**Product**
A six-axis electric motion platform that carries and moves the cabin or seat of a VR ride or a driving or flight simulator.

**Who needs it**
- Simulator builders and small arcades, who buy from our dealers.
- Dealers fit a different cabin each time. They need a flat, undrilled mounting face.

**Performance**
- Payload: 150 kg, centred.
- Travel, each axis alone from mid height: 120 mm each way in surge and sway, 90 mm up and down, 15° each way in roll and pitch, 20° each way in yaw.
- Speed: 500 mm/s in a straight line, 75°/s in rotation.
- With full payload it starts upward at 5 m/s² from the bottom of its level heave travel.

**Size and mass**
- Parked footprint, control gear included: at most 1,650 × 1,450 mm.
- Mounting face when parked: at most 620 mm above the floor, for boarding.
- Mass: at most 240 kg.

**Site**
- Indoors, in dusty public rooms, behind a barrier with a gate. The site provides the operator's desk outside it. The machine runs all day.
- Bolts to a concrete floor with M12 anchors.
- Supply: 220 V, 50/60 Hz, single phase, on a 32 A circuit. Rated power 2.6 kW.
- A host computer sends poses over Ethernet.

**Safety**
- Emergency stop to ISO 13850.
- On a stop or loss of power the platform halts and holds its load.
- It can be restarted only from outside the barrier.

**Service**
- Control gear can be reached without taking the machine apart.

**Making it**
- 100 a year.
- We are a machining and sheet-metal shop.
- No moulds, casting patterns or press tools.
- Few fitters, so the machine must go together from units built on the bench.

**Design reasoning**

**Six legs rather than a stack**

One way to get six axes is to stack slides, a lift and a gimbal. The lift then carries everything above it. The payload and about 56 kg of frame, joints and rods make 206 kg, or 2.0 kN on one drive. Six legs between a base and a frame share that at 337 N of vertical force each, and all six are the same unit. At 100 machines a year that means 600 identical legs, which suits bench assembly.

**Where feet, heads and cabinet go**

The feet stand in three pairs, 715 mm from the centre and 150 mm apart. The heads stand 400 mm out, also 150 mm apart, turned 60° from the feet. The base comes to 1,495 × 1,299 mm.

The cabinet is 742 mm across its flats. Beside the base it would make the machine about 2,040 mm deep, against 1,450 allowed. It goes in the middle, between the legs. The price is a roof that a leg could hit, which is dealt with below.

**Yaw sets the stroke**

At mid height a leg is 742 mm long. Turning the frame 20° makes three legs 845 mm long and three 662 mm. With a closed length of 645 mm, those are strokes of 17 and 200 mm. The stroke is therefore 200 mm, with limit switches at 16 and 201 mm and 5 mm spare at each end. Surge needs 21 to 184 mm, sway 31 to 175 mm, roll and pitch 30 to 178 mm and heave 34 to 165 mm. Closed, the legs rise at 38° and the mounting face is 548 mm high.

**Motor in line with the screw**

Folding the motor back beside the barrel would shorten the leg, at the price of a belt, two pulleys and a wider leg. The straight leg already parks 70 mm below the limit, so the motor stays in line. Four stainless pillars, Ø10 with a Ø6 bore, carry the thrust past the motor on M5 tie rods. At 4 kN each takes 1 kN on about 35 mm² of chamfered end, or 28 MPa, besides the rods' preload, which has yet to be set.

**Motor and screw**

At the bottom of heave a leg rises at 42°. Starting up at 5 m/s² asks 206 × 14.8 ÷ 6 ÷ 0.665 = 765 N. A 1.27 N·m motor on a 5 mm lead gives 1.27 × 2π × 0.85 ÷ 0.005 = 1,350 N rated, and about 4 kN at peak. A 10 mm lead would give 680 N rated, so every such start would draw on the peak torque.

Lifting steadily at 500 mm/s takes 206 × 9.81 × 0.5 ÷ 6 ÷ 0.85 = 198 W a leg. A 200 W motor would have almost none of its rated power left to accelerate with, so each leg gets 400 W. At 6,700 rpm the leg makes about 555 mm/s. The bearing pair behind the screw is rated at 11.6 kN running and 15 kN at rest.

A parked leg carries 545 N, which turns the screw back with 0.43 N·m. The motor's brake holds 1.9 N·m.

**Joints that turn far enough**

The head pin swings from 31° one way to 46° the other, far beyond an ordinary ball rod end. Each joint is instead an eye on a crossed-roller ring, with a fork pinned to it. The ring has a static rating of 20.9 kN against an equivalent of about 9.3 kN at a leg's peak, in the worst pose. The Ø16 hardened pin runs in two dry PTFE-lined bushes at 4,000 ÷ (2 × 11.2 × 16) = 11 MPa.

Each leg also needs freedom to twist. The rod fork turns between two needle thrust bearings, and a disc spring preloads them so that there is no play when the load reverses, up to a pull of about 1.6 kN.

**Barrel, piston and stops**

The barrel is a 6063 extrusion with keyways, screw ports and switch slots in its section. 600 barrels use 161 m of profile a year, and the die needs no press or mould in our shop. Two acetal keys stop the piston turning. Polyurethane buffers end the stroke both ways. I estimate 9 kN in the rear one for a full-speed hit, or 11.5 kN if the motor still pushes, both to be tested.

**Base and frame**

The base is 8 mm S235, cut by laser. It lies on the floor and is bolted down between the feet of each pair, so I drew it without ribs. Its bending under a leg's peak pull has yet to be calculated. Three windows take out 15 kg. The frame's top plate is 10 mm thick, and its opening takes out 18 kg. Under each corner a welded box, 52 mm high with the top plate, takes two heads. Its bearing seats are milled after welding, because welding would pull them out of line. The base's seats are each milled from the face beside them. Hood and ducts are folded from 1.5 mm DC01.

**Keeping legs off the roof**

Each rated travel alone leaves about 60 mm between legs and roof. A wrong command could still send the legs to mixed ends of stroke, and some of those poses put a cylinder into the roof. This happens only when a leg sinks to under 33°. In rated travel no leg sinks below 39.9°. An inductive switch in each motor fork therefore trips at 39° and brakes all six legs, without going through the controller. The parked legs lie at 38°, so the switches are bridged there, and every parking tests them.

**Cables, stop and reset**

Five cables a leg run from the drives through a duct on the base's edge to a grommet, then hang in a free loop up to a sleeve tied to the barrel. The stop loop has two channels and runs through the hood's button, the operator's desk and the barrier gate. The drives halt the legs, and 0.3 s later torque, brake supply and contactors are cut. The only reset is on the desk outside the barrier.

**Assembly and service**

Swivels, legs, electrics, hood and frame are built on the bench. Swivels and electrics go onto the base, then hood, ducts and lid. The legs are pinned to the feet, the frame is lowered and the heads are pinned. The rise switches are then set, on the pinned legs. For service the lid comes off six screws and three hooks, and slides 110 to 150 mm between the parked legs to uncover the gear part by part.

**Check against the brief**

- Payload and upward start: met on screw force, 765 N against 1,350 N rated. Rotor inertia and off-centre cabins are to be tested.
- Travels: met on drawn lengths, each alone. Yaw leaves only about 1 mm to the limit switches. If their spread proves larger, they must be set further apart, within the spare travel.
- Straight speed: met. No leg moves faster than the frame, so 500 mm/s lies within 555.
- Rotation: met. Each head pin is 418 mm from the centre of motion, so 75°/s asks at most 548 mm/s.
- Footprint: met, about 1,495 × 1,302 mm parked. In full sway the frame reaches some 100 mm past the base, and the barrier must allow for that.
- Mounting face: met at 548 mm of 620, and undrilled. Welding may bow it, so flatness is to be measured, and the face milled if needed.
- Mass: about 200 kg by estimate, to be weighed.
- Anchors: M12 fits the three Ø14 holes. The pull on them in hard moves must be worked out for the site's concrete.
- Supply: the drives draw an estimated 24 A of the 32 A. Motors and 24 V supply give 2.52 kW of rated output. The motors cannot keep that up, because at 555 mm/s the 200 mm stroke is over in 0.36 s and the legs must come back. Even an endless climb at 500 mm/s would take 6 × 198 W, and 120 W for the 24 V supply, or 1.31 kW. That leaves 1.29 kW of the 2.6 kW for starts and losses. The average draw in hard moves with full payload is to be measured.
- Ethernet: met, by a socket in the rear wall.
- Holding on a stop or loss of power: met on brake torque. Without supply the brakes close, and hold 1.9 N·m against a parked leg's 0.43 N·m. ISO 13850 and stopping distance are to be tested.
- Restart from outside only: met by the reset circuit, whose button is on the site's desk.
- All-day running in dust: to be tested. The rods have a wiper but no bellows. Screw life and heat in the hood are still to be calculated.
- Access to control gear: met, through the lid.
- Tooling and bench-built units: met, without mould, pattern or press tool. The one special tool is the extruder's die.

Weak spots still open: the rise switch has a window of only 1.7°, so each must be set by hand, and its drift checked against that. The legs have no guards and rely on the barrier, whose distance must be agreed with the buyer.

design.py (build123d, millimetres) builds the pieces and their assembly, and ends with product, the parts list, where each made piece names the folder of its shop programs. Its other words: bodies: what moves as one, the first standing still; joins: how the copies of a body hold; joints: a tree, each at 0 in the pose drawn; loops: pins that close a linkage; couples: gears, screws, belts and cables; cables: drawn only; order: each copy with the way it comes from, and how far; show: about six seconds of the product at work; yearly: how many are made in a year; spec: the ratings, loads, sizes and flows of such a product; drives: what moves each axis; tools: tool points with their payload. Part 1 of 3:

FILE: design.py
"""Six-axis electric motion platform: six in-line servo cylinders between a base with its control cabinet and an open top frame."""

import math

from build123d import *


TAN30 = math.tan(math.radians(30))
SIN60 = math.sin(math.radians(60))
LEAD_IN = 0.5
RUNNING = 0.04  # off the shaft
LOCATING = 0.03  # off the spigot
PITCH = {3: 0.5, 4: 0.7, 5: 0.8, 6: 1.0, 8: 1.25, 10: 1.5}
TAP_DRILL = {3: 2.5, 4: 3.3, 5: 4.2, 6: 5.0, 8: 6.8, 10: 8.5}
CLEARANCE = {3: 3.4, 4: 4.5, 5: 5.5, 6: 6.6, 8: 9.0, 10: 11.0}
SINK = 2.24  # ISO 10642 head, in diameters
DRILL_POINT = 0.3  # in diameters

# Legs: where they stand and how far they go
FOOT_R, HEAD_R, PAIR_GAP = 715, 400, 150
LEG_L, STROKE, SPARE, SCREW_LEAD = 645, 200, 5, 5
PIN_HEIGHT = 45
NEUTRAL_LIFT = 143
LIMITS = (16, STROKE + 1)  # the strokes at which the limit switches act; the frame parks below the low one
LEAST_RISE = 39  # the angle of a leg below which its rise switch stops all six
CORNERS = (0, 120, 240)

# Base plate
BASE_LONG, BASE_SHORT, BASE_T, BASE_CORNER_R = 1280, 220, 8, 15
BASE_APOTHEM = (BASE_LONG + 2 * BASE_SHORT) * TAN30 / 2
WINDOW_OUT, WINDOW_SIDE, WINDOW_R, WINDOW_TIP_R = 638, 380, 60, 6
ANCHOR_D = 14
EDGE_SCREW, EDGE_HOLE, EDGE_TAP_DEPTH, EDGE_SCREW_Z = 3, 4, 8, BASE_T / 2
EARTH_SCREW, EARTH_AT = 5, (-110, -345)

# Cable ducts
SHEET_T, SHEET_R = 1.5, 1.5
DUCT_FACES = (330, 90, 210)
DUCT_W, DUCT_TOP, DUCT_SHOULDER, DUCT_HALF = 115, 54, 24, 462
DUCT_MID = BASE_APOTHEM + SHEET_T - DUCT_W / 2
DUCT_SCREWS = [226 * k for k in range(-2, 3)]
SKIRT_Z = 0.5
OUTLET_D, OUTLET_UP = 36, 32.5
NOTCH_W, NOTCH_H, NOTCH_R = 124, 15, 4
SADDLE_AT, SADDLE_H, SADDLE_SCREW, SADDLE_HOLES = 75, 10, 4, [(-17, 0), (17, 0)]
# A leg's cables: diameter, place in the duct and in the round bundle (outward, up)
LANES = {"power": (7, -8.5, (-3.4, 0)), "encoder": (6, 8, (3.2, 0)), "low switch": (3, -3.3, (-1.2, -4.6)), "high switch": (3, 0, (0.4, 3.7)), "rise switch": (3, 3.3, (1.9, -4.5))}
BUNDLE_D = 14

# Cabinet hood
HOOD_APOTHEM, ROOF_APOTHEM, ROOF_TOP, ROOF_ANGLE = 371, 286, 276, 33
HOOD_INSIDE = HOOD_APOTHEM - SHEET_T
HOOD_PLAY = 2.5  # all round, so that the skirts of the welded hood drop into the base's windows
WINDOW_IN = HOOD_INSIDE - HOOD_PLAY
LID_T, LID_DRIP, LID_FLAP = 2, 8, 34  # the roof's flat top is a lid with a drip edge all round, hooked in front and screwed on the three sides behind
HATCH_APOTHEM, HATCH_R, LID_SCREW, LID_HOLE, LID_SCREWS, LID_SCREWED = 255, 20, 4, 5, [(-120, 13), (120, 13)], (0, 60, 300)
SEAL_AT, SEAL_W, SEAL_H, SEAL_GAP = 260, 9, 7.5, 5.6  # the lid squeezes the strip round the hatch by a quarter
HOOK_D, HOOK_SEAT_D, HOOK_LEAD, HOOK_RIM, HOOK_NECK_D, HOOK_PLAY, HOOK_AT = 24, 16, 2.5, 1, 8, 1.5, (-120, 0, 120)
HOOK_GAP = SEAL_GAP + SHEET_T + 0.2
CLINCH_HOLE, WELD_FOOT = 5.4, 0.8  # M4 clinch nut; flange of a weld stud
HOOD_TAB_W, HOOD_SCREWS, SEAM_GAP, HIP_GAP = 410, (-160, 160), 0.15, 0.4
CLEAT_W, CLEAT_L, CLEAT_H, CLEAT_TAP_DEPTH = 20, 40, 12, 10
CLEAT_SCREW, CLEAT_HOLE, CLEAT_HOLE_AT, CLEAT_WASHER_T = 6, 10, 26, 3  # the wide hole lets a cleat be set 2 each way to the hood as welded
HOOD_SCREW, HOOD_HOLE, HOOD_SCREW_Z = 4, 5, BASE_T + CLEAT_H / 2  # high enough for a straight driver to pass over the base
FRONT_FACE, PANEL_FACE, FAN_FACE, REAR_FACE = 270, 330, 210, 90
BUTTON_HOLE, BUTTON_Z = 22.5, 110  # IEC 60947-5-1, 22 mm
BUTTON_AT = [86 * (k - 1.5) for k in range(4)]
INLET_HOLE, INLET_Z, INLET_BACK = 32.5, 33, 11  # M32 x 1.5
VENT_Z, VENT_SIZE, VENT_HOLE, VENT_SLATS = 138, 160, 116, 12
FAN_SIZE, FAN_T, FAN_PITCH, FAN_SCREW = 120, 38, 105, 4  # 120 mm fan
STUD_AT, HOST_AT, HOST_BACK = (130, 150), (-130, 110), 30
SAFETY_AT, SAFETY_NECK, SAFETY_HOLE, SAFETY_BACK = [(-175, 110), (-175, 160)], 16, 16.5, 14  # M12 sockets for the operator's desk and the barrier's gate

# Top frame
TOP_LONG, TOP_SHORT, TOP_T, TOP_CORNER_R, FRAME_EDGE = 720, 220, 10, 10, 1.5
TOP_APOTHEM = (TOP_LONG + 2 * TOP_SHORT) * TAN30 / 2
TOP_REACH = (2 * TOP_LONG + TOP_SHORT) * TAN30 / 2
OPENING_APOTHEM, OPENING_R = 224, 25
PAD_INNER, PAD_T, PAD_TIP_R = 320, 12, 10
PAD_WALL_H, PAD_WALL_T, PAD_WALL_R, PAD_INSET = 30, 4, 5, 1

# Swivels and pins
DISC_D, DISC_T, DISC_BORE = 106, 12.5, 55
DISC_PCD, DISC_SCREW = 91, 6
DISC_GAP = 1  # under the disc, so that it bears on the ring whatever the paint, the ring's width and the depth of its seat
# 4,000 N in a parked leg load the ring like 8.3 kN at rest; its static rating is 20.9 kN
RING_BORE, RING_D, RING_W, RING_PITCH_D, ROLLER = 50, 80, 13, 65, 4  # crossed-roller ring CRBH 5013
RING_SINK, RING_SHOULDER_D, RING_RELIEF = 3.5, 72, 0.5  # its seat is sunk into the plate
RING_TOP, RING_MID = RING_W - RING_SINK, RING_W / 2 - RING_SINK
SHIELD_D, SHIELD_H = 54, 5
SHIELD_SPIGOT, STEM_D = 7, 25
EYE_R, EYE_W, EYE_NECK_D, EYE_FLAT, EYE_BORE = 20, 26, 34, 23, 18
EYE_SHOULDER = RING_TOP + SHIELD_H - PIN_HEIGHT
EYE_END = RING_TOP - SHIELD_SPIGOT + 0.5 - PIN_HEIGHT
EYE_SCREW, EYE_TAP_DEPTH, WASHER_D, WASHER_RIM, WASHER_T = 8, 18, 56, 3, 8.5
TARGET_D, TARGET_DEPTH = 10, 3  # a hole in the eye's ball, whose upper edge trips the rise switch
TARGET = Rot(90 - LEAST_RISE + math.degrees(math.asin(TARGET_D / 2 / EYE_R)), 0, 0) * Pos(0, 0, EYE_R)
BUSH_L, BUSH_FLANGE_D, BUSH_FLANGE_T = 11, 24, 1  # PTFE-lined, to ISO 3547: it needs no grease
PIN_D, PIN_PLAY, PIN_GROOVE_D, PIN_GROOVE_W = 16, 0.03, 13, 5.4
FORK_W, FORK_SLOT, FOOT_CHEEK_R, HEAD_CHEEK_R, SET_SCREW = 50, 28.2, 18, 21, 5
CHEEK_MID = (FORK_W + FORK_SLOT) / 4

# Cylinder, from the foot pin up
SECTION, SECTION_CHAMFER, BARREL_BLEND = 68, 4, 3
FORK_AT, FORK_PLATE, FORK_PLATE_T, FORK_PLATE_R = 28, 72, 12, 8
TAB_W, TAB_T, TAB_H = 34, 5, 10
SENSOR_W, SENSOR_L, SENSOR_T, SENSOR_NOSE, SENSOR_SCREW, SENSOR_SCREW_AT, SENSOR_TAP_DEPTH = 8, 40, 7, 28, 3, (0, 23), 7  # the rise switch, between the cheeks; a key reaches its screw over the eye
TIE_ROD, TIE_ROD_L, TIE_PITCH = 5, 280, 49.5  # 60 mm servo flange: holes on a 70 circle
PILLAR_D, PILLAR_BORE, PILLAR_L = 10, 6, 150
MOTOR_SIZE, MOTOR_FLANGE_T, MOTOR_PILOT_D, MOTOR_SHAFT_D, MOTOR_SHAFT_L = 60, 8, 50, 14, 30
MOTOR_PLUGS = {"power": (-100, 22, 10), "encoder": (-128, 16, 9)}  # from the flange, size, height
TIE_BEHIND, TIE_W, TIE_T = 56, 4.8, 1.2
UNDER_MOTOR = {"encoder": -12, "power": 0, "rise switch": 13}  # the cables' lanes, toward the leg's outer side
BESIDE_BARREL = {"encoder": (-30.5, 62), "power": (-23.5, 55), "rise switch": (-18.3, 37)}  # their lanes there, and how far along the barrel they turn back
SLEEVE_D, SLEEVE_TIP_D, SLEEVE_L, SLEEVE_GRIP, SLEEVE_TIES = 20, 16, 46, 22, (4, 18)  # bend relief
HOUSING_L = 66
COVER_W, COVER_L, COVER_T, COVER_R, COVER_PLAY = 48, 56, 3, 4, 0.3
COVER_SCREW, COVER_PITCH, COVER_TAP_DEPTH = 3, (37, 45), 6
ACCESS_W, ACCESS_L, ACCESS_R = 32, 42, 6
PLATE_T, SPIGOT_H, PILOT_H = 21, 15, 2
THRUST_BORE, THRUST_D, THRUST_W, THRUST_SEAT, THRUST_RELIEF_D = 12, 32, 10, -11, 27  # 760201: 60 degrees, axial ratings 11.6 kN running and 15 kN at rest
THRUST_PROUD = 0.3  # so that the clamp ring bears on the outer rings
CLAMP_D, CLAMP_BORE, CLAMP_T, CLAMP_PCD, CLAMP_SCREW, CLAMP_TAP_DEPTH, CLAMP_RECESS_D = 51, 17, 4, 39, 4, 9.5, 51.3
AIRWAY_D, AIRWAYS, BREATHER_W, BREATHER_H = 3, [(-22.5, 0), (22.5, 0)], 20, 1.5  # the barrel breathes round the edge of the access cover
# A leg has 30 J at full speed. The rear buffer takes them and the weight's 8 J in 7 of squeeze (29%), with 9 kN on the support bearing; with the motor still pushing, 50 J in 8, with 11.5 kN.
# Metal meets after 13. The front buffer takes 23 J in 6: there the high switch has set the motor braking, and the weight brakes too
BUFFER_D, BUFFER_BORE, BUFFER_L, COLLAR_H, FRONT_BUFFER_D, FRONT_BUFFER_L, GLUE_PLAY = 42, 20, 24, 1.5, 46, 18, 0.1
LOCKNUT_L, LOCKNUT_NOSE_D, LOCKNUT_NOSE_L, COUPLING_D, COUPLING_L, COUPLING_HUB = 10, 18, 2, 44, 34, 13.5
BARREL_L, BARREL_BORE, PILOT_PLAY, PORT_TAP_DEPTH = 268, 54, 0.1, 19
KEYWAY_W, KEYWAY_TO, KEY_TURNS = 8.4, 31, (60, 240)
SLOT_AT, SLOT_MOUTH, SLOT_LIP, SLOT_W, SLOT_DEPTH, SWITCH_L = 10, 4.5, 1.4, 6.5, 4.8, 22
FLUTE_AT, FLUTE_W, FLUTE_DEPTH = 20, 2.5, 1
GREASE_AT, GREASE_SEAT_D, GREASE_SEAT_H, GREASE_THREAD = 131, 14, 0.3, 6  # under this port stands the piston's grease groove at 90 of stroke, and the nut's nipple at 105; its plug ends 0.7 short of the bore
CAP_T, CAP_BOSS_D, CAP_BOSS_H, CAP_EDGE, CAP_SCREW, CAP_CBORE_D, CAP_CBORE_H = 21, 46, 4, 1, 6, 11, 7
CAP_RECESS_D, CAP_RECESS_H, CAP_LAND_D = 51.3, 8, 33
ROD_BUSH_D, ROD_BUSH_L = 36, 12  # PTFE-lined, to ISO 3547: it runs dry at 0.12 MPa m/s, and bears 1.8
WIPER_D, WIPER_H, WIPER_LIP = 40, 4, 3
SCREW_D, SCREW_END_D, SCREW_TIP_D = 16, 10, 10  # 16 x 5 ball screw with 12 mm journals
NUT_D, NUT_L, NUT_FLANGE_D, NUT_FLATS, NUT_FLANGE_T, NUT_PCD = 28, 31, 48, 40, 10, 38  # short nut with end deflectors
NUT_SCREW, NUT_CBORE_D, NUT_CBORE_H = 4, 8, 4.5  # the heads lie below the face that meets the buffer
NIPPLE_R, NIPPLE_L, NIPPLE_SEAT_D, GREASE_WAY_D = 21, 5.5, 9, 2.5  # the grease hole in its flange points down
PISTON_D, PISTON_L, PISTON_NECK_D, PISTON_NECK_H, PISTON_TAP_DEPTH = 53.2, 22, 36, 12, 12
PISTON_SEAT_H, PISTON_RELIEF_D = 24.5, 30.4  # one bore centres both nut and rod
BAND_AT, BAND_W, BAND_T, BAND_PLAY, BAND_SPAN = 2, 6, 1.5, 0.1, 158  # a strip on each side, from key to key
GREASE_GROOVE_AT, GREASE_GROOVE_W, GREASE_GROOVE_D = 9, 2, 50  # leads round to both keys
# Two greased keys bear on 100 mm2 of flank: the rated 1.27 Nm give 0.45 MPa, and 0.11 MPa m/s at 250 mm/s
KEY_W, KEY_L, KEY_H, KEY_R, KEY_FLOOR, KEY_AT = 8, 19, 7.5, 2, 23, PISTON_L / 2
MAGNET_D, MAGNET_T, MAGNET_FLOOR, MAGNET_AT = 8, 3, 23, 16.5  # one toward each side, so that a leg fits in any place
ROD_D, ROD_BORE, ROD_CHROME, ROD_FLATS_L = 32, 22, 0.02, 8
ROD_THREAD, ROD_PITCH, ROD_PILOT_L, ROD_END_L, ROD_RELIEF_W = 30, 1, 3.5, 12.5, 1.5
PLUG_THREAD, PLUG_THREAD_L, FINE_PITCH, RELIEF_W = 26, 13, 1.5, 3
GUIDE_D, GUIDE_BORE, GUIDE_L, CLIP_D, CLIP_T = 21.7, 10.2, 8, 8, 1
PLUG_H, PLUG_FLATS = 9.5, 30
TWIST_BORE, TWIST_D, TWIST_CAGE_T, TWIST_RACE_T, TWIST_SEAT = 12, 26, 2, 1, 6  # AXK 1226 with AS washers
PRESSURE_T = 2.75  # LS 1226: this thick race spreads the spring's force over the needles
TWIST_BUSH_D, TWIST_BUSH_L, TWIST_RECESS_D = 14, 6, 26.5  # PTFE-lined, to ISO 3547
SHOULDER_L, SHOULDER_THREAD, SHOULDER_PILOT = 20, 10, 2  # ISO 7379
SPRING_D, SPRING_BORE, SPRING_T, SPRING_H = 23, 12.2, 1.25, 1.5  # DIN 2093, 1.85 free: it presses both twist bearings with 1.6 to 2.1 kN
SHIM_D, SHIM_T = 18, 0.5  # DIN 988, chosen from 0.1 to 1.2 at assembly to set the spring's height within 0.05
ROD_FORK_L, ROD_FORK_THROAT, ROD_FORK_BEVEL = 44, 22, (9, 5)

PILLAR_AT = FORK_AT + FORK_PLATE_T
HOUSING_AT = PILLAR_AT + PILLAR_L + MOTOR_FLANGE_T
PLATE_AT = HOUSING_AT + HOUSING_L
BARREL_AT = PLATE_AT + PLATE_T
CAP_AT = BARREL_AT + BARREL_L
CLAMP_AT = PLATE_AT + THRUST_SEAT + 2 * THRUST_W
NUT_AT = CLAMP_AT + CLAMP_T + BUFFER_L + SPARE
PISTON_AT = NUT_AT + NUT_FLANGE_T
ROD_AT = PISTON_AT + PISTON_L + PISTON_NECK_H - ROD_END_L
TWIST_T = TWIST_CAGE_T + 2 * TWIST_RACE_T
PLUG_AT = LEG_L - ROD_FORK_L - TWIST_T - TWIST_SEAT
ROD_L = PLUG_AT - ROD_AT
SHOULDER_AT = PLUG_AT + TWIST_SEAT - SHOULDER_PILOT + SHOULDER_L
SPRING_AT = SHOULDER_AT - SHIM_T - SPRING_H
TWIST_TOP_AT = SPRING_AT - PRESSURE_T - TWIST_CAGE_T - TWIST_RACE_T
GUIDE_AT = CAP_AT + CAP_RECESS_H - PISTON_NECK_H - PISTON_L - NUT_FLANGE_T + NUT_L + 1  # with the piston hard against the cap, the nut still stops 1 short of the guide
LOCKNUT_AT = PLATE_AT + THRUST_SEAT - LOCKNUT_L
COUPLING_AT = HOUSING_AT + MOTOR_SHAFT_L + 0.5 + COUPLING_HUB - COUPLING_L
TIE_ROD_AT = FORK_AT - 8
TIE_HOLES = [(x * TIE_PITCH / 2, y * TIE_PITCH / 2) for x, y in ((1, 1), (-1, 1), (-1, -1), (1, -1))]
COVER_HOLES = [(x * COVER_PITCH[0] / 2, y * COVER_PITCH[1] / 2) for x, y in ((1, 1), (-1, 1), (-1, -1), (1, -1))]
FAN_HOLES = [(x * FAN_PITCH / 2, y * FAN_PITCH / 2) for x, y in ((1, 1), (-1, 1), (-1, -1), (1, -1))]

# Inside the cabinet
TRAY_T, TRAY_NEAR, TRAY_FAR, TRAY_R, TRAY_SCREW, GEAR_SCREW = 2, 266, 320, 15, 6, 4
STILT_D, STILT_H = 14, 8
TRAY_Z = BASE_T + STILT_H + TRAY_T
DRIVE_W, DRIVE_L, DRIVE_H, DRIVE_R, DRIVE_GAP, DRIVE_HOLES, DRIVE_EAR_T = 40, 150, 130, 170, 72, 162, 3
SOCKET_H, BATTERY_W, BATTERY_L, BATTERY_AT = 8, 15, 52, (12, 47)
RAIL_L, RAIL_W, RAIL_H, RAIL_T, RAIL_R, RAIL_HOLES = 300, 35, 7.5, 1, 225, 280  # EN 60715 top-hat rail
MAINS_SIDE, LOGIC_SIDE, BOARD_SIDE = 270, 30, 150
BOARD_L, BOARD_W, BOARD_T, BOARD_R, BOARD_HOLE, BOARD_LIFT = 120, 80, 1.6, 220, 3.2, 6
BOARD_HOLES = [(x, y) for x in (-55, 0, 55) for y in (-35, 35)]
BOARD_PLUGS = {"supply": (-42, 33), "panel": (26, 33), "bus": (-42, -33), "safety": (-18, -33), "host": (36, -28)}
JACK_PEG_D, JACK_PEGS = 3.25, [(BOARD_PLUGS["host"][0] + s * 11.43 / 2, BOARD_PLUGS["host"][1] - 2) for s in (-1, 1)]  # RJ45
STANDOFF_D = 4.2


def turn(x, y, angle):
    """The point (x, y) turned about the origin."""
    a = math.radians(angle)
    return x * math.cos(a) - y * math.sin(a), x * math.sin(a) + y * math.cos(a)


def polar(d, angles):
    return [turn(d / 2, 0, a) for a in angles]


def three_cornered(reach, apothem, radius, toward):
    """Corners of a triangle of that apothem, cut off at reach; one short side faces toward."""
    half = (2 * apothem - reach) * TAN30
    return [(*turn(reach, s * half, toward + a), radius) for a in CORNERS for s in (-1, 1)]


def oblong(w, h, r):
    return [(x * w / 2, y * h / 2, r) for x, y in ((1, -1), (1, 1), (-1, 1), (-1, -1))]


def facing(angle, r, z):
    """A frame lying flat, r from the centre, whose y points outward at angle."""
    return Rot(0, 0, angle - 90) * Pos(0, r, z)


def on_wall(angle, across, z, r=HOOD_APOTHEM):
    """A frame on an upright face: z points outward at angle, y up."""
    return facing(angle + 180, -r, z) * Rot(90, 0, 0) * Pos(across, 0, 0)


def plan(place, x, y):
    at = (place * Pos(x, y)).position
    return at.X, at.Y


# The skeleton: legs 1 and 2 stand at the front corner, 3 and 4 at the right, 5 and 6 at the left
FOOT_Z = BASE_T + PIN_HEIGHT
FOOT_PLAN = [turn(s * PAIR_GAP / 2, -FOOT_R, a) for a in CORNERS for s in (-1, 1)]
HEAD_PLAN = [turn(-s * PAIR_GAP / 2, -HEAD_R, a + 60 * s) for a in CORNERS for s in (-1, 1)]
HEAD_Z = FOOT_Z + math.sqrt(LEG_L**2 - math.dist(FOOT_PLAN[0], HEAD_PLAN[0]) ** 2)
PAD_Z = HEAD_Z + PIN_HEIGHT
TOP_Z = PAD_Z + PAD_T + PAD_WALL_H + TOP_T
FOOT_POINTS = [Vector(*p, FOOT_Z) for p in FOOT_PLAN]
HEAD_POINTS = [Vector(*p, HEAD_Z) for p in HEAD_PLAN]
LEG_PLANES = [Plane(a, x_dir=Vector(0, 0, 1).cross(b - a), z_dir=b - a) for a, b in zip(FOOT_POINTS, HEAD_POINTS)]
LEGS = [p.location for p in LEG_PLANES]
PINS = LEGS + [leg * Pos(0, 0, LEG_L) for leg in LEGS]
EYES = [Plane(at, x_dir=p.x_dir, z_dir=(0, 0, up)).location for points, up in ((FOOT_POINTS, 1), (HEAD_POINTS, -1)) for at, p in zip(points, LEG_PLANES)]
SEATS = [Pos(*p, BASE_T) * Rot(0, 0, CORNERS[k // 2]) for k, p in enumerate(FOOT_PLAN)]
SEATS += [Pos(*p, PAD_Z) * Rot(0, 0, CORNERS[k // 2] + (60 if k % 2 else -60)) * Rot(180, 0, 0) for k, p in enumerate(HEAD_PLAN)]
DISC_HOLES = polar(DISC_PCD, (45, 135, 225, 315))
CLAMP_HOLES, NUT_HOLES = polar(CLAMP_PCD, (45, 135, 225, 315)), polar(NUT_PCD, (45, 135, 225, 315))
DRIVE_FACES = [(210, 1), (330, -1), (330, 1), (90, -1), (90, 1), (210, -1)]  # each leg's duct, and its end of it
DRIVES = [facing(face, DRIVE_R, TRAY_Z) * Pos(-end * DRIVE_GAP / 2, 0) for face, end in DRIVE_FACES]
DUCT_ENDS = [facing(face, DUCT_MID, BASE_T) * Rot(0, 0, -90 * end) * Pos(0, -DUCT_HALF) for face, end in DRIVE_FACES]
OUTER = [end for _, end in DRIVE_FACES]  # the sign of each leg's x on its side away from the cabinet
OUTLETS = [end * Rot(45, 0, 0) for end in DUCT_ENDS]
SADDLES = [end * Pos(0, SADDLE_AT) * Rot(0, 0, 90 - 90 * s) for end, s in zip(DUCT_ENDS, OUTER)]
SADDLE_TAPS = [plan(saddle, *at) for saddle in SADDLES for at in SADDLE_HOLES]
RAILS = [facing(side, RAIL_R, TRAY_Z) for side in (MAINS_SIDE, LOGIC_SIDE)]
BOARD = facing(BOARD_SIDE, BOARD_R, TRAY_Z + BOARD_LIFT)
STILTS = [(0, 0)] + [turn(TRAY_FAR - 20, s * 95, a - 90) for a in CORNERS for s in (-1, 1)]
GEAR_HOLES = [plan(d, 0, s * DRIVE_HOLES / 2) for d in DRIVES for s in (-1, 1)] + [plan(r, s * RAIL_HOLES / 2, 0) for r in RAILS for s in (-1, 1)]
EDGE_SEATS = [on_wall(face, at, EDGE_SCREW_Z, BASE_APOTHEM + SHEET_T) for face in DUCT_FACES for at in DUCT_SCREWS]
EDGE_HOLES = [seat * Pos(0, 0, -SHEET_T) for seat in EDGE_SEATS]
HOOD_SEATS = [on_wall(a + FRONT_FACE, at, HOOD_SCREW_Z) for a in CORNERS for at in HOOD_SCREWS]
CLEATS = [facing(a + FRONT_FACE, HOOD_INSIDE, BASE_T) * Pos(at, 0) for a in CORNERS for at in HOOD_SCREWS]
CLEAT_TAPS = [plan(cleat, 0, -CLEAT_HOLE_AT) for cleat in CLEATS]

UP = (Align.CENTER, Align.CENTER, Align.MIN)
DOWN = (Align.CENTER, Align.CENTER, Align.MAX)


def outline(corners, plane=Plane.XY):
    """A sketch through corners (x, y), or (x, y, radius) where they are rounded."""
    with BuildSketch(plane) as sketch:
        Polygon(*[c[:2] for c in corners], align=None)
        for x, y, *radius in corners:
            if radius and radius[0]:
                fillet(sketch.vertices().sort_by_distance((x, y, 0))[0], radius[0])
    return sketch.sketch


def chamfered(profile):
    """The (diameter, z) points of a profile whose corners may have a chamfer as their third size."""
    points = []
    for before, (d, z, *size), after in zip(profile[-1:] + profile[:-1], profile, profile[1:] + profile[:1]):
        for other in (before, after) if size else ():
            share = size[0] / math.hypot((other[0] - d) / 2, other[1] - z)
            points.append((d + (other[0] - d) * share, z + (other[1] - z) * share))
        points += [] if size else [(d, z)]
    return points


def half_section(profile):
    return outline([(d / 2, z) for d, z in chamfered(profile)], Plane.XZ)


def sleeve(d, bore, length, edge=LEAD_IN):
    return [(bore, 0, edge), (d, 0, edge), (d, length, edge), (bore, length, edge)]


def drill_depth(size, depth):
    return depth + 3 * PITCH[size]


def blind_hole(d, depth):
    """Drills down from the current locations, and leaves the drill's point."""
    with BuildPart(mode=Mode.PRIVATE) as hole:
        revolve(half_section([(0, 0), (0, -depth - DRILL_POINT * d), (d, -depth), (d, 0)]), Axis.Z)
    add(hole.part, mode=Mode.SUBTRACT)


def tapped_hole(size, depth):
    Cylinder(size / 2, depth, align=DOWN, mode=Mode.SUBTRACT)
    blind_hole(TAP_DRILL[size], drill_depth(size, depth))


def sunk_hole(size):
    CounterSinkHole(CLEARANCE[size] / 2, SINK * size / 2, counter_sink_angle=90)


def panel(plane, corners, t=SHEET_T, holes=()):
    """A flat of sheet, with round holes (x, y, d)."""
    with BuildSketch(plane) as face:
        add(outline(corners))
        for x, y, d in holes:
            with Locations((x, y)):
                Circle(d / 2, mode=Mode.SUBTRACT)
    extrude(face.sketch, t, dir=plane.z_dir)


def fold(plane, edge, side, angle, span, t=SHEET_T, r=SHEET_R):
    """Bends the sheet up along y = edge, between the x of span, and gives the plane of the next flat, which runs from y = 0 toward side."""
    hinge = plane.location * Pos(0, edge, t + r)
    cut = Plane(plane.location * Pos(0, edge, 0) * Rot(90, 0, 0))
    revolve(outline([(span[0], 0), (span[1], 0), (span[1], t), (span[0], t)], cut), Axis(hinge.position, plane.x_dir * side), angle)
    return Plane(hinge * Rot(side * angle, 0, 0) * Pos(0, 0, -t - r))


def setback(angle, t=SHEET_T, r=SHEET_R):
    return (t + r) * math.tan(math.radians(angle / 2))


# ---------------------------------------------------------------- base and ducts

BASE_OUTLINE = three_cornered((2 * BASE_LONG + BASE_SHORT) * TAN30 / 2, BASE_APOTHEM, BASE_CORNER_R, FRONT_FACE)
WINDOW = [(s * (2 * WINDOW_SIDE - y) * TAN30, -y, r) for s, y, r in ((-1, WINDOW_OUT, WINDOW_R), (1, WINDOW_OUT, WINDOW_R), (1, WINDOW_IN, WINDOW_TIP_R), (-1, WINDOW_IN, WINDOW_TIP_R))]
WINDOWS = [[(*turn(x, y, a), r) for x, y, r in WINDOW] for a in CORNERS]
ANCHORS = [turn(0, -FOOT_R, a) for a in CORNERS]


def swivel_seat():
    """The seat of the bearing's outer ring, room for the clamp washer and four tapped holes, at the current locations."""
    with BuildPart(mode=Mode.PRIVATE) as seat:
        revolve(half_section([(0, 0), (0, -RING_SINK), (RING_D, -RING_SINK), (RING_D, -LEAD_IN), (RING_D + 2 * LEAD_IN, 0)]), Axis.Z)
    add(seat.part, mode=Mode.SUBTRACT)
    Hole(RING_SHOULDER_D / 2)
    with Locations(*DISC_HOLES):
        Hole(DISC_SCREW / 2)


def make_base_plate():
    with BuildPart() as plate:
        extrude(outline(BASE_OUTLINE), BASE_T)
        for window in WINDOWS:
            extrude(outline(window), BASE_T, mode=Mode.SUBTRACT)
        with Locations(*ANCHORS):
            Hole(ANCHOR_D / 2)
        with Locations(*SEATS[:6]):
            swivel_seat()
        with Locations(*STILTS):
            Hole(TRAY_SCREW / 2)
        with Locations(*SADDLE_TAPS):
            Hole(SADDLE_SCREW / 2)
        with Locations(*CLEAT_TAPS):
            Hole(CLEAT_SCREW / 2)
        with Locations(EARTH_AT):
            Hole(EARTH_SCREW / 2)
        with Locations(*EDGE_HOLES):
            tapped_hole(EDGE_SCREW, EDGE_TAP_DEPTH)
    return plate.part


DUCT_TOP_HALF = DUCT_W / 2 - DUCT_SHOULDER - setback(45)
DUCT_SLOPE = DUCT_SHOULDER * math.sqrt(2) - 2 * setback(45)
DUCT_WALL = DUCT_TOP - DUCT_SHOULDER - setback(45) - BASE_T
DUCT_SKIRT = DUCT_WALL + BASE_T - SKIRT_Z
DUCT_RIDGE = DUCT_HALF - DUCT_TOP + BASE_T
DUCT_EAVE = DUCT_HALF - DUCT_WALL - 2 * setback(45)
DUCT_SEAT = DUCT_WALL - 4  # how far up each wall the end lies flat on it
DUCT_OUTER_EDGE = [(DUCT_HALF - DUCT_SEAT, DUCT_WALL - DUCT_SEAT), (DUCT_HALF, DUCT_WALL), (DUCT_HALF, DUCT_SKIRT)]
DUCT_OUTER_EDGE += [(-x, y) for x, y in reversed(DUCT_OUTER_EDGE)]
DUCT_INNER_EDGE = [(DUCT_SEAT - DUCT_HALF, DUCT_SEAT - DUCT_WALL, 0), (-DUCT_HALF, -DUCT_WALL, 0), (-NOTCH_W / 2, -DUCT_WALL, 0), (-NOTCH_W / 2, NOTCH_H - DUCT_WALL, NOTCH_R)]
DUCT_INNER_EDGE += [(-x, y, r) for x, y, r in reversed(DUCT_INNER_EDGE)]
DUCT_HOLES = [(x, DUCT_WALL + BASE_T - EDGE_SCREW_Z, EDGE_HOLE) for x in DUCT_SCREWS]


def make_duct():
    """Lies on its back; the wall toward +y hangs over the base's edge."""
    with BuildPart() as duct:
        panel(Plane.XY, oblong(2 * DUCT_RIDGE, 2 * DUCT_TOP_HALF, 0))
        for side, edge, holes in ((1, DUCT_OUTER_EDGE, DUCT_HOLES), (-1, DUCT_INNER_EDGE, ())):
            slope = fold(Plane.XY, side * DUCT_TOP_HALF, side, 45, (-DUCT_RIDGE, DUCT_RIDGE))
            panel(slope, [(side * x, side * y) for x, y in ((-DUCT_RIDGE, 0), (DUCT_RIDGE, 0), (DUCT_EAVE, DUCT_SLOPE), (-DUCT_EAVE, DUCT_SLOPE))])
            wall = fold(slope, side * DUCT_SLOPE, side, 45, (-DUCT_EAVE, DUCT_EAVE))
            panel(wall, [(-side * DUCT_EAVE, 0), (side * DUCT_EAVE, 0), *edge], holes=holes)
    return duct.part


END_H = (DUCT_TOP - BASE_T) * math.sqrt(2) - SHEET_T
END_SIDE = [(DUCT_W / 2, 0), (DUCT_W / 2, END_H - DUCT_SHOULDER * math.sqrt(2)), (DUCT_W / 2 - DUCT_SHOULDER, END_H)]
DUCT_END_OUTLINE = END_SIDE + [(-x, y) for x, y in reversed(END_SIDE)]


def make_duct_end():
    with BuildPart() as end:
        panel(Plane.XY, DUCT_END_OUTLINE, holes=[(0, OUTLET_UP, OUTLET_D)])
    return end.part


# ---------------------------------------------------------------- cabinet

ROOF_FLAT = ROOF_APOTHEM + SEAL_GAP / math.tan(math.radians(ROOF_ANGLE)) - setback(ROOF_ANGLE)
ROOF_SLOPE = (HOOD_INSIDE - ROOF_FLAT - SHEET_R * math.sin(math.radians(ROOF_ANGLE))) / math.cos(math.radians(ROOF_ANGLE))
ROOF_RIDGE, ROOF_EAVE = ROOF_FLAT * TAN30 - HIP_GAP, HOOD_INSIDE * TAN30 - SEAM_GAP
WALL_TOP = ROOF_TOP - LID_T - SEAL_GAP - SHEET_T - SHEET_R * (1 - math.cos(math.radians(ROOF_ANGLE))) - ROOF_SLOPE * math.sin(math.radians(ROOF_ANGLE))
WALL_HALF = HOOD_APOTHEM * TAN30 - setback(60)
WALL_WING = WALL_HALF + HOOD_INSIDE * TAN30


def wall_foot(face, middle):
    """The lower edge of a wall as (height, across): notched for cables beside a duct, or with a tab that hangs into a window."""
    if face % 360 in DUCT_FACES:
        steps = [(BASE_T, NOTCH_W / 2, 0), (BASE_T + NOTCH_H, NOTCH_W / 2, NOTCH_R)]
    else:
        steps = [(BASE_T, HOOD_TAB_W / 2, 0), (SKIRT_Z, HOOD_TAB_W / 2, NOTCH_R / 2)]
    return [(z, middle + y, r) for z, y, r in steps] + [(z, middle - y, r) for z, y, r in reversed(steps)]


def wall_holes(face, middle):
    vent = [(VENT_Z, 0, VENT_HOLE)] + [(VENT_Z + z, y, CLEARANCE[FAN_SCREW]) for y, z in FAN_HOLES]
    screws = [(HOOD_SCREW_Z, y, HOOD_HOLE) for y in HOOD_SCREWS]
    holes = {
        FRONT_FACE: [(INLET_Z, 0, INLET_HOLE), *screws],
        PANEL_FACE: [(BUTTON_Z, y, BUTTON_HOLE) for y in BUTTON_AT],
        FAN_FACE: vent,
        REAR_FACE: [*vent, (*STUD_AT[::-1], EARTH_SCREW), (*HOST_AT[::-1], BUTTON_HOLE), *[(z, y, SAFETY_HOLE) for y, z in SAFETY_AT]],
    }.get(face, screws)
    return [(z, middle + y, d) for z, y, d in holes]


def hood_wall(face):
    """Three sides of the hood about that face; x is the height."""
    with BuildPart() as wall:
        flats = [(Plane.XY, face, 0, -WALL_HALF, WALL_HALF)]
        for side in (1, -1):
            plane = fold(Plane.XY, side * WALL_HALF, side, 60, (BASE_T, WALL_TOP))
            flats.append((plane, face + 60 * side, side * WALL_HALF, *sorted((0, side * WALL_WING))))
        for plane, angle, middle, low, high in flats:
            panel(plane, [(BASE_T, low), (WALL_TOP, low), (WALL_TOP, high), (BASE_T, high), *wall_foot(angle, middle)], holes=wall_holes(angle, middle))
    return wall.part


def make_front_wall():
    return hood_wall(FRONT_FACE)


def make_rear_wall():
    return hood_wall(REAR_FACE)


def make_hood_cleat():
    with BuildPart() as cleat:
        Box(CLEAT_W, CLEAT_L, CLEAT_H, align=(Align.CENTER, Align.MAX, Align.MIN))
        with Locations((0, -CLEAT_HOLE_AT)):
            Hole(CLEAT_HOLE / 2)
        with Locations(Pos(0, 0, CLEAT_H / 2) * Rot(-90, 0, 0)):
            tapped_hole(HOOD_SCREW, CLEAT_TAP_DEPTH)
    return cleat.part


def hexagon(apothem, radius=0):
    return [(*turn(apothem * TAN30, apothem, a), radius) for a in range(0, 360, 60)]


LID_R, LID_FLAT = SHEET_R + SHEET_T, ROOF_APOTHEM - setback(ROOF_ANGLE)
LID_RIDGE = LID_FLAT * TAN30 - HIP_GAP
LID_EAVE = LID_RIDGE + (LID_R * math.sin(math.radians(ROOF_ANGLE)) + LID_DRIP * math.cos(math.radians(ROOF_ANGLE))) * TAN30
LID_HOLES = [(x, y + SEAL_GAP / math.sin(math.radians(ROOF_ANGLE)), LID_HOLE) for x, y in LID_SCREWS]
HOOK_END = HOOK_GAP + HOOK_LEAD + HOOK_RIM
HOOK_PROFILE = [(0, 0), (HOOK_NECK_D, 0), (HOOK_NECK_D, HOOK_GAP), (HOOK_SEAT_D, HOOK_GAP), (HOOK_D, HOOK_GAP + HOOK_LEAD), (HOOK_D, HOOK_END, 0.3), (0, HOOK_END)]


def lid_flap(side):
    """The free edges of a flap, from its bend: a mitred drip edge, which runs on over the roof's slope where it is screwed."""
    half = [(LID_EAVE, LID_DRIP, 0)] + [(LID_EAVE, LID_FLAP, NOTCH_R)] * (side in LID_SCREWED)
    return half + [(-x, y, r) for x, y, r in reversed(half)]


def make_roof():
    """Lies on its back; the slope toward +y is the rear one."""
    with BuildPart() as roof:
        panel(Plane.XY, [turn(s * ROOF_RIDGE, ROOF_FLAT, a) for a in range(0, 360, 60) for s in (1, -1)])
        extrude(outline(hexagon(HATCH_APOTHEM, HATCH_R)), SHEET_T, mode=Mode.SUBTRACT)
        for a in range(0, 360, 60):
            slope = fold(Plane.XY.rotated((0, 0, a)), ROOF_FLAT, 1, ROOF_ANGLE, (-ROOF_RIDGE, ROOF_RIDGE))
            panel(slope, [(-ROOF_RIDGE, 0), (ROOF_RIDGE, 0), (ROOF_EAVE, ROOF_SLOPE), (-ROOF_EAVE, ROOF_SLOPE)], holes=[(*at, CLINCH_HOLE) for at in LID_SCREWS if a in LID_SCREWED])
    return roof.part


def make_lid():
    """Lies on its back. Unhooked and lifted, it slides 110 to 150 to any side between the parked legs, which uncovers board, switchgear and each pair of drives in turn; with the frame raised it comes right out."""
    with BuildPart() as lid:
        panel(Plane.XY, [turn(s * LID_RIDGE, LID_FLAT, a) for a in range(0, 360, 60) for s in (1, -1)], LID_T)
        for a in range(0, 360, 60):
            flap = fold(Plane.XY.rotated((0, 0, a)), LID_FLAT, 1, ROOF_ANGLE, (-LID_RIDGE, LID_RIDGE), LID_T, LID_R)
            panel(flap, [(-LID_RIDGE, 0), (LID_RIDGE, 0), *lid_flap(a)], LID_T, LID_HOLES * (a in LID_SCREWED))
    return lid.part


def make_lid_hook():
    """Its cone draws the lid down onto the seal as it is pushed under the hatch's edge."""
    with BuildPart() as hook:
        revolve(half_section(HOOK_PROFILE), Axis.Z)
    return hook.part


TRAY_OUTLINE = three_cornered(TRAY_FAR, TRAY_NEAR, TRAY_R, FRONT_FACE)
STANDOFFS = [plan(BOARD, x, y) for x, y in BOARD_HOLES]
STILT_PROFILE = sleeve(STILT_D, CLEARANCE[TRAY_SCREW], STILT_H)


def make_mounting_plate():
    with BuildPart() as tray:
        extrude(outline(TRAY_OUTLINE), TRAY_T)
        for places, d in ((STILTS, CLEARANCE[TRAY_SCREW]), (GEAR_HOLES, CLINCH_HOLE), (STANDOFFS, STANDOFF_D)):
            with Locations(*places):
                Hole(d / 2)
    return tray.part


def make_stilt():
    with BuildPart() as stilt:
        revolve(half_section(STILT_PROFILE), Axis.Z)
    return stilt.part


def make_controller_board():
    with BuildPart() as board:
        Box(BOARD_L, BOARD_W, BOARD_T, align=UP)
        with Locations(*BOARD_HOLES):
            Hole(BOARD_HOLE / 2)
        with Locations(*JACK_PEGS):
            Hole(JACK_PEG_D / 2)
    return board.part


# ---------------------------------------------------------------- top frame

TOP_OUTLINE = three_cornered(TOP_REACH, TOP_APOTHEM, TOP_CORNER_R, REAR_FACE)
TOP_OPENING = three_cornered(PAD_INNER, OPENING_APOTHEM, OPENING_R, REAR_FACE)
PAD_OUTLINE = [(s * (2 * TOP_APOTHEM - y) * TAN30, y - HEAD_R, r) for s, y, r in ((-1, PAD_INNER, PAD_TIP_R), (1, PAD_INNER, PAD_TIP_R), (1, TOP_REACH, TOP_CORNER_R), (-1, TOP_REACH, TOP_CORNER_R))]
PAD_SEATS = [(s * PAIR_GAP / 2, 0) for s in (-1, 1)]
PAD_BACK_HALF = TOP_SHORT / 2 - PAD_INSET * TAN30 - setback(60, PAD_WALL_T, PAD_WALL_R)
PAD_SIDE_L = (TOP_REACH - PAD_INNER - PAD_INSET) / SIN60 - setback(60, PAD_WALL_T, PAD_WALL_R)
PAD_WEB_L = 2 * ((2 * (TOP_APOTHEM - PAD_INSET - PAD_WALL_T) - PAD_INNER - PAD_INSET - PAD_WALL_T) * TAN30 - SEAM_GAP)


def make_top_plate():
    """Its face is drilled to suit the cabin that it carries."""
    with BuildPart() as plate:
        extrude(outline(TOP_OUTLINE), TOP_T)
        chamfer(plate.edges().group_by(Axis.Z)[-1], FRAME_EDGE)
        extrude(outline(TOP_OPENING), TOP_T, mode=Mode.SUBTRACT)
    return plate.part


def make_pad_plate():
    """Its two seats are cut when the frame is welded."""
    with BuildPart() as pad:
        extrude(outline(PAD_OUTLINE), PAD_T)
        chamfer(pad.edges().group_by(Axis.Z)[0], FRAME_EDGE)
        with Locations(*[Pos(at) * Rot(180, 0, 0) for at in PAD_SEATS]):
            swivel_seat()
    return pad.part


def make_pad_wall():
    with BuildPart() as wall:
        panel(Plane.XY, oblong(PAD_WALL_H, 2 * PAD_BACK_HALF, 0), PAD_WALL_T)
        for side in (1, -1):
            flat = fold(Plane.XY, side * PAD_BACK_HALF, side, 60, (-PAD_WALL_H / 2, PAD_WALL_H / 2), PAD_WALL_T, PAD_WALL_R)
            panel(flat.shift_origin(flat.from_local_coords((0, side * PAD_SIDE_L / 2))), oblong(PAD_WALL_H, PAD_SIDE_L, 0), PAD_WALL_T)
    return wall.part


def make_pad_web():
    with BuildPart() as web:
        Box(PAD_WALL_H, PAD_WEB_L, PAD_WALL_T, align=UP)
    return web.part


# ---------------------------------------------------------------- swivels

DISC_PROFILE = [(RING_D, DISC_GAP, LEAD_IN), (DISC_D, DISC_GAP, LEAD_IN), (DISC_D, DISC_T, LEAD_IN), (DISC_BORE, DISC_T, LEAD_IN), (DISC_BORE, RING_TOP + RING_RELIEF),
                (RING_SHOULDER_D, RING_TOP + RING_RELIEF), (RING_SHOULDER_D, RING_TOP), (RING_D, RING_TOP)]
SHIELD_PROFILE = [(STEM_D, -SHIELD_SPIGOT, LEAD_IN), (RING_BORE, -SHIELD_SPIGOT, LEAD_IN), (RING_BORE, 0), (SHIELD_D, 0), (SHIELD_D, SHIELD_H, LEAD_IN), (STEM_D, SHIELD_H, LEAD_IN)]
EYE_STEM = [(0, EYE_END), (STEM_D - LOCATING, EYE_END, 1), (STEM_D - LOCATING, EYE_SHOULDER), (EYE_NECK_D, EYE_SHOULDER), (EYE_NECK_D, 0), (0, 0)]
WASHER_PROFILE = [(SINK * EYE_SCREW, 0), (WASHER_D, 0, LEAD_IN), (WASHER_D, WASHER_RIM), (RING_BORE - 0.3, WASHER_RIM), (RING_BORE - 0.3, WASHER_T, LEAD_IN),
                  (CLEARANCE[EYE_SCREW], WASHER_T), (CLEARANCE[EYE_SCREW], (SINK * EYE_SCREW - CLEARANCE[EYE_SCREW]) / 2)]
PIN_GROUND_D = PIN_D - PIN_PLAY
PIN_GROOVES = [(s * CHEEK_MID - PIN_GROOVE_W / 2, s * CHEEK_MID + PIN_GROOVE_W / 2) for s in (-1, 1)]
PIN_PROFILE = [(0, -FORK_W / 2), (PIN_GROUND_D, -FORK_W / 2, 0.8), *[p for a, b in PIN_GROOVES for p in ((PIN_GROUND_D, a), (PIN_GROOVE_D, a), (PIN_GROOVE_D, b), (PIN_GROUND_D, b))],
               (PIN_GROUND_D, FORK_W / 2, 0.8), (0, FORK_W / 2)]


def make_swivel_disc():
    """Is centred on the bearing's outer ring, and presses it down on its seat in the plate."""
    with BuildPart() as disc:
        revolve(half_section(DISC_PROFILE), Axis.Z)
        with Locations(*[(x, y, DISC_T) for x, y in DISC_HOLES]):
            sunk_hole(DISC_SCREW)
    return disc.part


def make_shield_ring():
    """Carries the eye in the bearing's inner ring, and closes the disc's bore."""
    with BuildPart() as ring:
        revolve(half_section(SHIELD_PROFILE), Axis.Z)
    return ring.part


def cross_bore(d, width):
    """A bore along x with a lead-in at both mouths."""
    mouth = d + 2 * LEAD_IN
    profile = [(-width / 2, 0), (width / 2, 0), (width / 2, mouth / 2), (width / 2 - LEAD_IN, d / 2), (LEAD_IN - width / 2, d / 2), (-width / 2, mouth / 2)]
    revolve(outline(profile), Axis.X, mode=Mode.SUBTRACT)


def make_eye():
    with BuildPart() as eye:
        revolve(half_section(EYE_STEM), Axis.Z)
        Sphere(EYE_R)
        with Locations(*[(s * (EYE_W / 2 + EYE_R), 0, -EYE_FLAT) for s in (-1, 1)]):
            Box(2 * EYE_R, 2 * EYE_R, 2 * EYE_FLAT, align=UP, mode=Mode.SUBTRACT)
        cross_bore(EYE_BORE, EYE_W)
        with Locations(TARGET):
            blind_hole(TARGET_D, TARGET_DEPTH)
        with Locations(Pos(0, 0, EYE_END) * Rot(180, 0, 0)):
            tapped_hole(EYE_SCREW, EYE_TAP_DEPTH)
    return eye.part


def make_clamp_washer():
    with BuildPart() as washer:
        revolve(half_section(WASHER_PROFILE), Axis.Z)
    return washer.part


def make_pin():
    """Alike at both ends: flush with the cheeks, it has a groove under each set screw, and either screw alone keeps it in."""
    with BuildPart() as pin:
        revolve(half_section(PIN_PROFILE), Axis.Z)
    return pin.part


# ---------------------------------------------------------------- cylinder

def cheeks(radius, reach, set_screw_side):
    """Two round-ended cheeks from the pin to z = reach, with the pin's bore and a set screw's hole in each."""
    with BuildSketch(Plane.YZ) as side:
        Circle(radius)
        with Locations((0, reach / 2)):
            Rectangle(2 * radius, abs(reach))
    extrude(side.sketch, FORK_W / 2, both=True)
    with Locations((0, 0, math.copysign(1, reach) * (abs(reach) - 2 * radius))):
        Box(FORK_SLOT, 2 * radius, 4 * radius, mode=Mode.SUBTRACT)
    cross_bore(PIN_D, FORK_W)
    with Locations(*[Pos(s * CHEEK_MID, 0, 0) * Rot(-90 * set_screw_side, 0, 0) for s in (-1, 1)]):
        Cylinder(SET_SCREW / 2, radius, align=UP, mode=Mode.SUBTRACT)


def make_motor_fork():
    with BuildPart() as fork:
        cheeks(FOOT_CHEEK_R, FORK_AT, 1)
        extrude(outline(oblong(FORK_PLATE, FORK_PLATE, FORK_PLATE_R), Plane.XY.offset(FORK_AT)), FORK_PLATE_T)
        with Locations(*[(0, s * (FORK_PLATE - TAB_T) / 2, PILLAR_AT) for s in (-1, 1)]):
            Box(TAB_W, TAB_T, TAB_H, align=UP)
        with Locations(*TIE_HOLES):
            Hole(CLEARANCE[TIE_ROD] / 2)
        with Locations(Pos(*SENSOR_SCREW_AT, FORK_AT) * Rot(180, 0, 0)):
            tapped_hole(SENSOR_SCREW, SENSOR_TAP_DEPTH)
    return fork.part

def make_rod_fork():
    """Its floor turns between two needle thrust bearings."""
    with BuildPart() as fork:
        cheeks(HEAD_CHEEK_R, -ROD_FORK_THROAT, -1)
        with Locations((0, 0, -ROD_FORK_THROAT)):
            Box(FORK_W, 2 * HEAD_CHEEK_R, ROD_FORK_L - ROD_FORK_THROAT, align=DOWN)
        for along, size in zip((Axis.Y, Axis.X), ROD_FORK_BEVEL):
            chamfer(fork.faces().sort_by(Axis.Z)[0].edges().filter_by(along), size)
        floor = TWIST_TOP_AT - LEG_L
        stepped_bore([(TWIST_BUSH_D, -ROD_FORK_L), (TWIST_BUSH_D, floor)], far_lead_in=False)
        with Locations((0, 0, floor)):
            Cylinder(TWIST_RECESS_D / 2, -floor, align=UP, mode=Mode.SUBTRACT)
    return fork.part


PILLAR_PROFILE = sleeve(PILLAR_D, PILLAR_BORE, PILLAR_L, 0.3)


def make_pillar():
    """Carries the thrust past the motor; a tie rod runs through it."""
    with BuildPart() as pillar:
        revolve(half_section(PILLAR_PROFILE), Axis.Z)
    return pillar.part


SQUARE = [turn(SECTION / 2, s * (SECTION / 2 - SECTION_CHAMFER), a) for a in range(0, 360, 90) for s in (-1, 1)]
COVER_SEAT = oblong(COVER_W + 2 * COVER_PLAY, COVER_L + 2 * COVER_PLAY, COVER_R)
ACCESS, BREATHER = oblong(ACCESS_W, ACCESS_L, ACCESS_R), oblong(BREATHER_W, COVER_L + 2 * COVER_PLAY, COVER_R)


def stepped_bore(steps, far_lead_in=True):
    """Bores through (diameter, z[, chamfer]) steps, from below to above, with a lead-in at the mouths."""
    (d0, z0), (d1, z1) = steps[0], steps[-1]
    mouths = [(d0 + 2 * LEAD_IN, z0), (d0, z0 + LEAD_IN)], [(d1, z1 - LEAD_IN), (d1 + 2 * LEAD_IN, z1)] if far_lead_in else [(d1, z1)]
    revolve(half_section([(0, z1), (0, z0), *mouths[0], *steps[1:-1], *mouths[1]]), Axis.Z, mode=Mode.SUBTRACT)


def spigot(d, z, height):
    revolve(half_section([(0, z), (d, z), (d, z + height, LEAD_IN), (0, z + height)]), Axis.Z)


def make_coupling_housing():
    with BuildPart() as housing:
        extrude(outline(SQUARE), HOUSING_L)
        chamfer(housing.edges().filter_by(Plane.XY), LEAD_IN)
        stepped_bore([(MOTOR_PILOT_D, 0), (MOTOR_PILOT_D, HOUSING_L)])
        with Locations(*TIE_HOLES):
            Hole(CLEARANCE[TIE_ROD] / 2)
        underside = Plane((0, -SECTION / 2, HOUSING_L / 2), x_dir=(1, 0, 0), z_dir=(0, -1, 0))
        extrude(outline(COVER_SEAT, underside), -COVER_T, mode=Mode.SUBTRACT)
        extrude(outline(BREATHER, underside), -COVER_T - BREATHER_H, mode=Mode.SUBTRACT)
        extrude(outline(ACCESS, underside), -SECTION / 2, mode=Mode.SUBTRACT)
        with Locations(*[underside.location * Pos(x, y, -COVER_T) for x, y in COVER_HOLES]):
            tapped_hole(COVER_SCREW, COVER_TAP_DEPTH)
    return housing.part


def make_access_cover():
    with BuildPart() as cover:
        extrude(outline(oblong(COVER_W, COVER_L, COVER_R)), COVER_T)
        with Locations(*[(x, y, COVER_T) for x, y in COVER_HOLES]):
            sunk_hole(COVER_SCREW)
    return cover.part


CLAMP_SEAT = THRUST_SEAT + 2 * THRUST_W - THRUST_PROUD


def make_bearing_plate():
    with BuildPart() as plate:
        extrude(outline(SQUARE), PLATE_T)
        chamfer(plate.edges().filter_by(Plane.XY), LEAD_IN)
        spigot(MOTOR_PILOT_D - LOCATING, 0, -SPIGOT_H)
        spigot(BARREL_BORE - PILOT_PLAY, PLATE_T, PILOT_H)
        stepped_bore([(THRUST_RELIEF_D, -SPIGOT_H), (THRUST_RELIEF_D, THRUST_SEAT), (THRUST_D, THRUST_SEAT), (THRUST_D, CLAMP_SEAT, LEAD_IN),
                      (CLAMP_RECESS_D, CLAMP_SEAT), (CLAMP_RECESS_D, PLATE_T + PILOT_H)])
        with Locations(*TIE_HOLES):
            Hole(CLEARANCE[TIE_ROD] / 2)
        with Locations(*[(x, y, CLAMP_SEAT) for x, y in CLAMP_HOLES]):
            tapped_hole(CLAMP_SCREW, CLAMP_TAP_DEPTH)
        with Locations(*AIRWAYS):
            Hole(AIRWAY_D / 2)
    return plate.part


CLAMP_PROFILE = [(THRUST_RELIEF_D, 0), (CLAMP_D, 0, LEAD_IN), (CLAMP_D, CLAMP_T, 0.2), (BUFFER_BORE - GLUE_PLAY, CLAMP_T), (BUFFER_BORE - GLUE_PLAY, CLAMP_T + COLLAR_H, 0.3),
                 (CLAMP_BORE, CLAMP_T + COLLAR_H), (CLAMP_BORE, RING_RELIEF), (THRUST_RELIEF_D, RING_RELIEF)]


def make_clamp_ring():
    """Holds the support bearings' outer rings, and carries the rear buffer on its collar."""
    with BuildPart() as ring:
        revolve(half_section(CLAMP_PROFILE), Axis.Z)
        with Locations(*[(x, y, CLAMP_T) for x, y in CLAMP_HOLES]):
            sunk_hole(CLAMP_SCREW)
        with Locations(*AIRWAYS):
            Hole(AIRWAY_D / 2)
    return ring.part


def barrel_section(bore=BARREL_BORE):
    """The extrusion: two keyways in the bore, four screw ports, two switch slots in each side and two flutes in every face."""
    with BuildSketch() as section:
        add(outline([(x, y, BARREL_BLEND) for x, y in SQUARE]))
        Circle(bore / 2, mode=Mode.SUBTRACT)
        Rectangle(2 * KEYWAY_TO, KEYWAY_W, rotation=KEY_TURNS[0], mode=Mode.SUBTRACT)
        with Locations(*TIE_HOLES):
            Circle(TAP_DRILL[TIE_ROD] / 2, mode=Mode.SUBTRACT)
        with PolarLocations(SECTION / 2, 4), Locations((0, -FLUTE_AT), (0, FLUTE_AT)):
            RectangleRounded(2 * FLUTE_DEPTH, FLUTE_W, 0.5, mode=Mode.SUBTRACT)
        with PolarLocations(SECTION / 2, 2), Locations((0, -SLOT_AT), (0, SLOT_AT)):
            Rectangle(2 * SLOT_DEPTH, SLOT_MOUTH, mode=Mode.SUBTRACT)
            with Locations((-(SLOT_LIP + SLOT_DEPTH) / 2, 0)):
                RectangleRounded(SLOT_DEPTH - SLOT_LIP, SLOT_W, 0.5, mode=Mode.SUBTRACT)
    return section.sketch


def make_barrel():
    with BuildPart() as barrel:
        extrude(barrel_section(), BARREL_L)
        for end, size in ((Rot(180, 0, 0), TIE_ROD), (Pos(0, 0, BARREL_L), CAP_SCREW)):
            with Locations(end):
                Cone(BARREL_BORE / 2 - LEAD_IN, BARREL_BORE / 2 + LEAD_IN, 2 * LEAD_IN, align=DOWN, mode=Mode.SUBTRACT)
                with Locations(*TIE_HOLES):
                    tapped_hole(size, PORT_TAP_DEPTH)
        with Locations(Pos(0, -SECTION / 2, GREASE_AT) * Rot(90, 0, 0)):
            CounterBoreHole(GREASE_THREAD / 2, GREASE_SEAT_D / 2, GREASE_SEAT_H, SECTION / 4)
    return barrel.part


CAP_TOP = CAP_T + CAP_BOSS_H
CAP_LAND = CAP_RECESS_H + ROD_BUSH_L


def make_front_cap():
    with BuildPart() as cap:
        extrude(outline(SQUARE), CAP_T)
        chamfer(cap.edges().group_by(Axis.Z)[-1], CAP_EDGE)
        chamfer(cap.edges().group_by(Axis.Z)[0], LEAD_IN)
        spigot(BARREL_BORE - PILOT_PLAY, 0, -PILOT_H)
        spigot(CAP_BOSS_D, CAP_T, CAP_BOSS_H)
        stepped_bore([(CAP_RECESS_D, -PILOT_H), (CAP_RECESS_D, CAP_RECESS_H), (ROD_BUSH_D, CAP_RECESS_H, LEAD_IN), (ROD_BUSH_D, CAP_LAND), (CAP_LAND_D, CAP_LAND),
                      (CAP_LAND_D, CAP_TOP - WIPER_H), (WIPER_D, CAP_TOP - WIPER_H), (WIPER_D, CAP_TOP)])
        with Locations(*[(x, y, CAP_T) for x, y in TIE_HOLES]):
            CounterBoreHole(CLEARANCE[CAP_SCREW] / 2, CAP_CBORE_D / 2, CAP_CBORE_H)
    return cap.part


BAND_ROOT_D = BARREL_BORE - BAND_PLAY - 2 * BAND_T
PISTON_TOP = PISTON_L + PISTON_NECK_H
PISTON_PROFILE = [(NUT_D, 0, LEAD_IN), (PISTON_D, 0, LEAD_IN), (PISTON_D, BAND_AT), (BAND_ROOT_D, BAND_AT), (BAND_ROOT_D, BAND_AT + BAND_W), (PISTON_D, BAND_AT + BAND_W),
                  (PISTON_D, GREASE_GROOVE_AT), (GREASE_GROOVE_D, GREASE_GROOVE_AT), (GREASE_GROOVE_D, GREASE_GROOVE_AT + GREASE_GROOVE_W), (PISTON_D, GREASE_GROOVE_AT + GREASE_GROOVE_W),
                  (PISTON_D, PISTON_L, LEAD_IN), (PISTON_NECK_D, PISTON_L), (PISTON_NECK_D, PISTON_TOP, LEAD_IN), (ROD_THREAD, PISTON_TOP),
                  (ROD_THREAD, PISTON_SEAT_H + ROD_RELIEF_W), (PISTON_RELIEF_D, PISTON_SEAT_H + ROD_RELIEF_W), (PISTON_RELIEF_D, PISTON_SEAT_H), (NUT_D, PISTON_SEAT_H)]
ROD_GROUND_D = ROD_D - RUNNING - 2 * ROD_CHROME
ROD_RELIEF_D, PLUG_RELIEF_D = ROD_THREAD - 1.6, PLUG_THREAD - 2.3
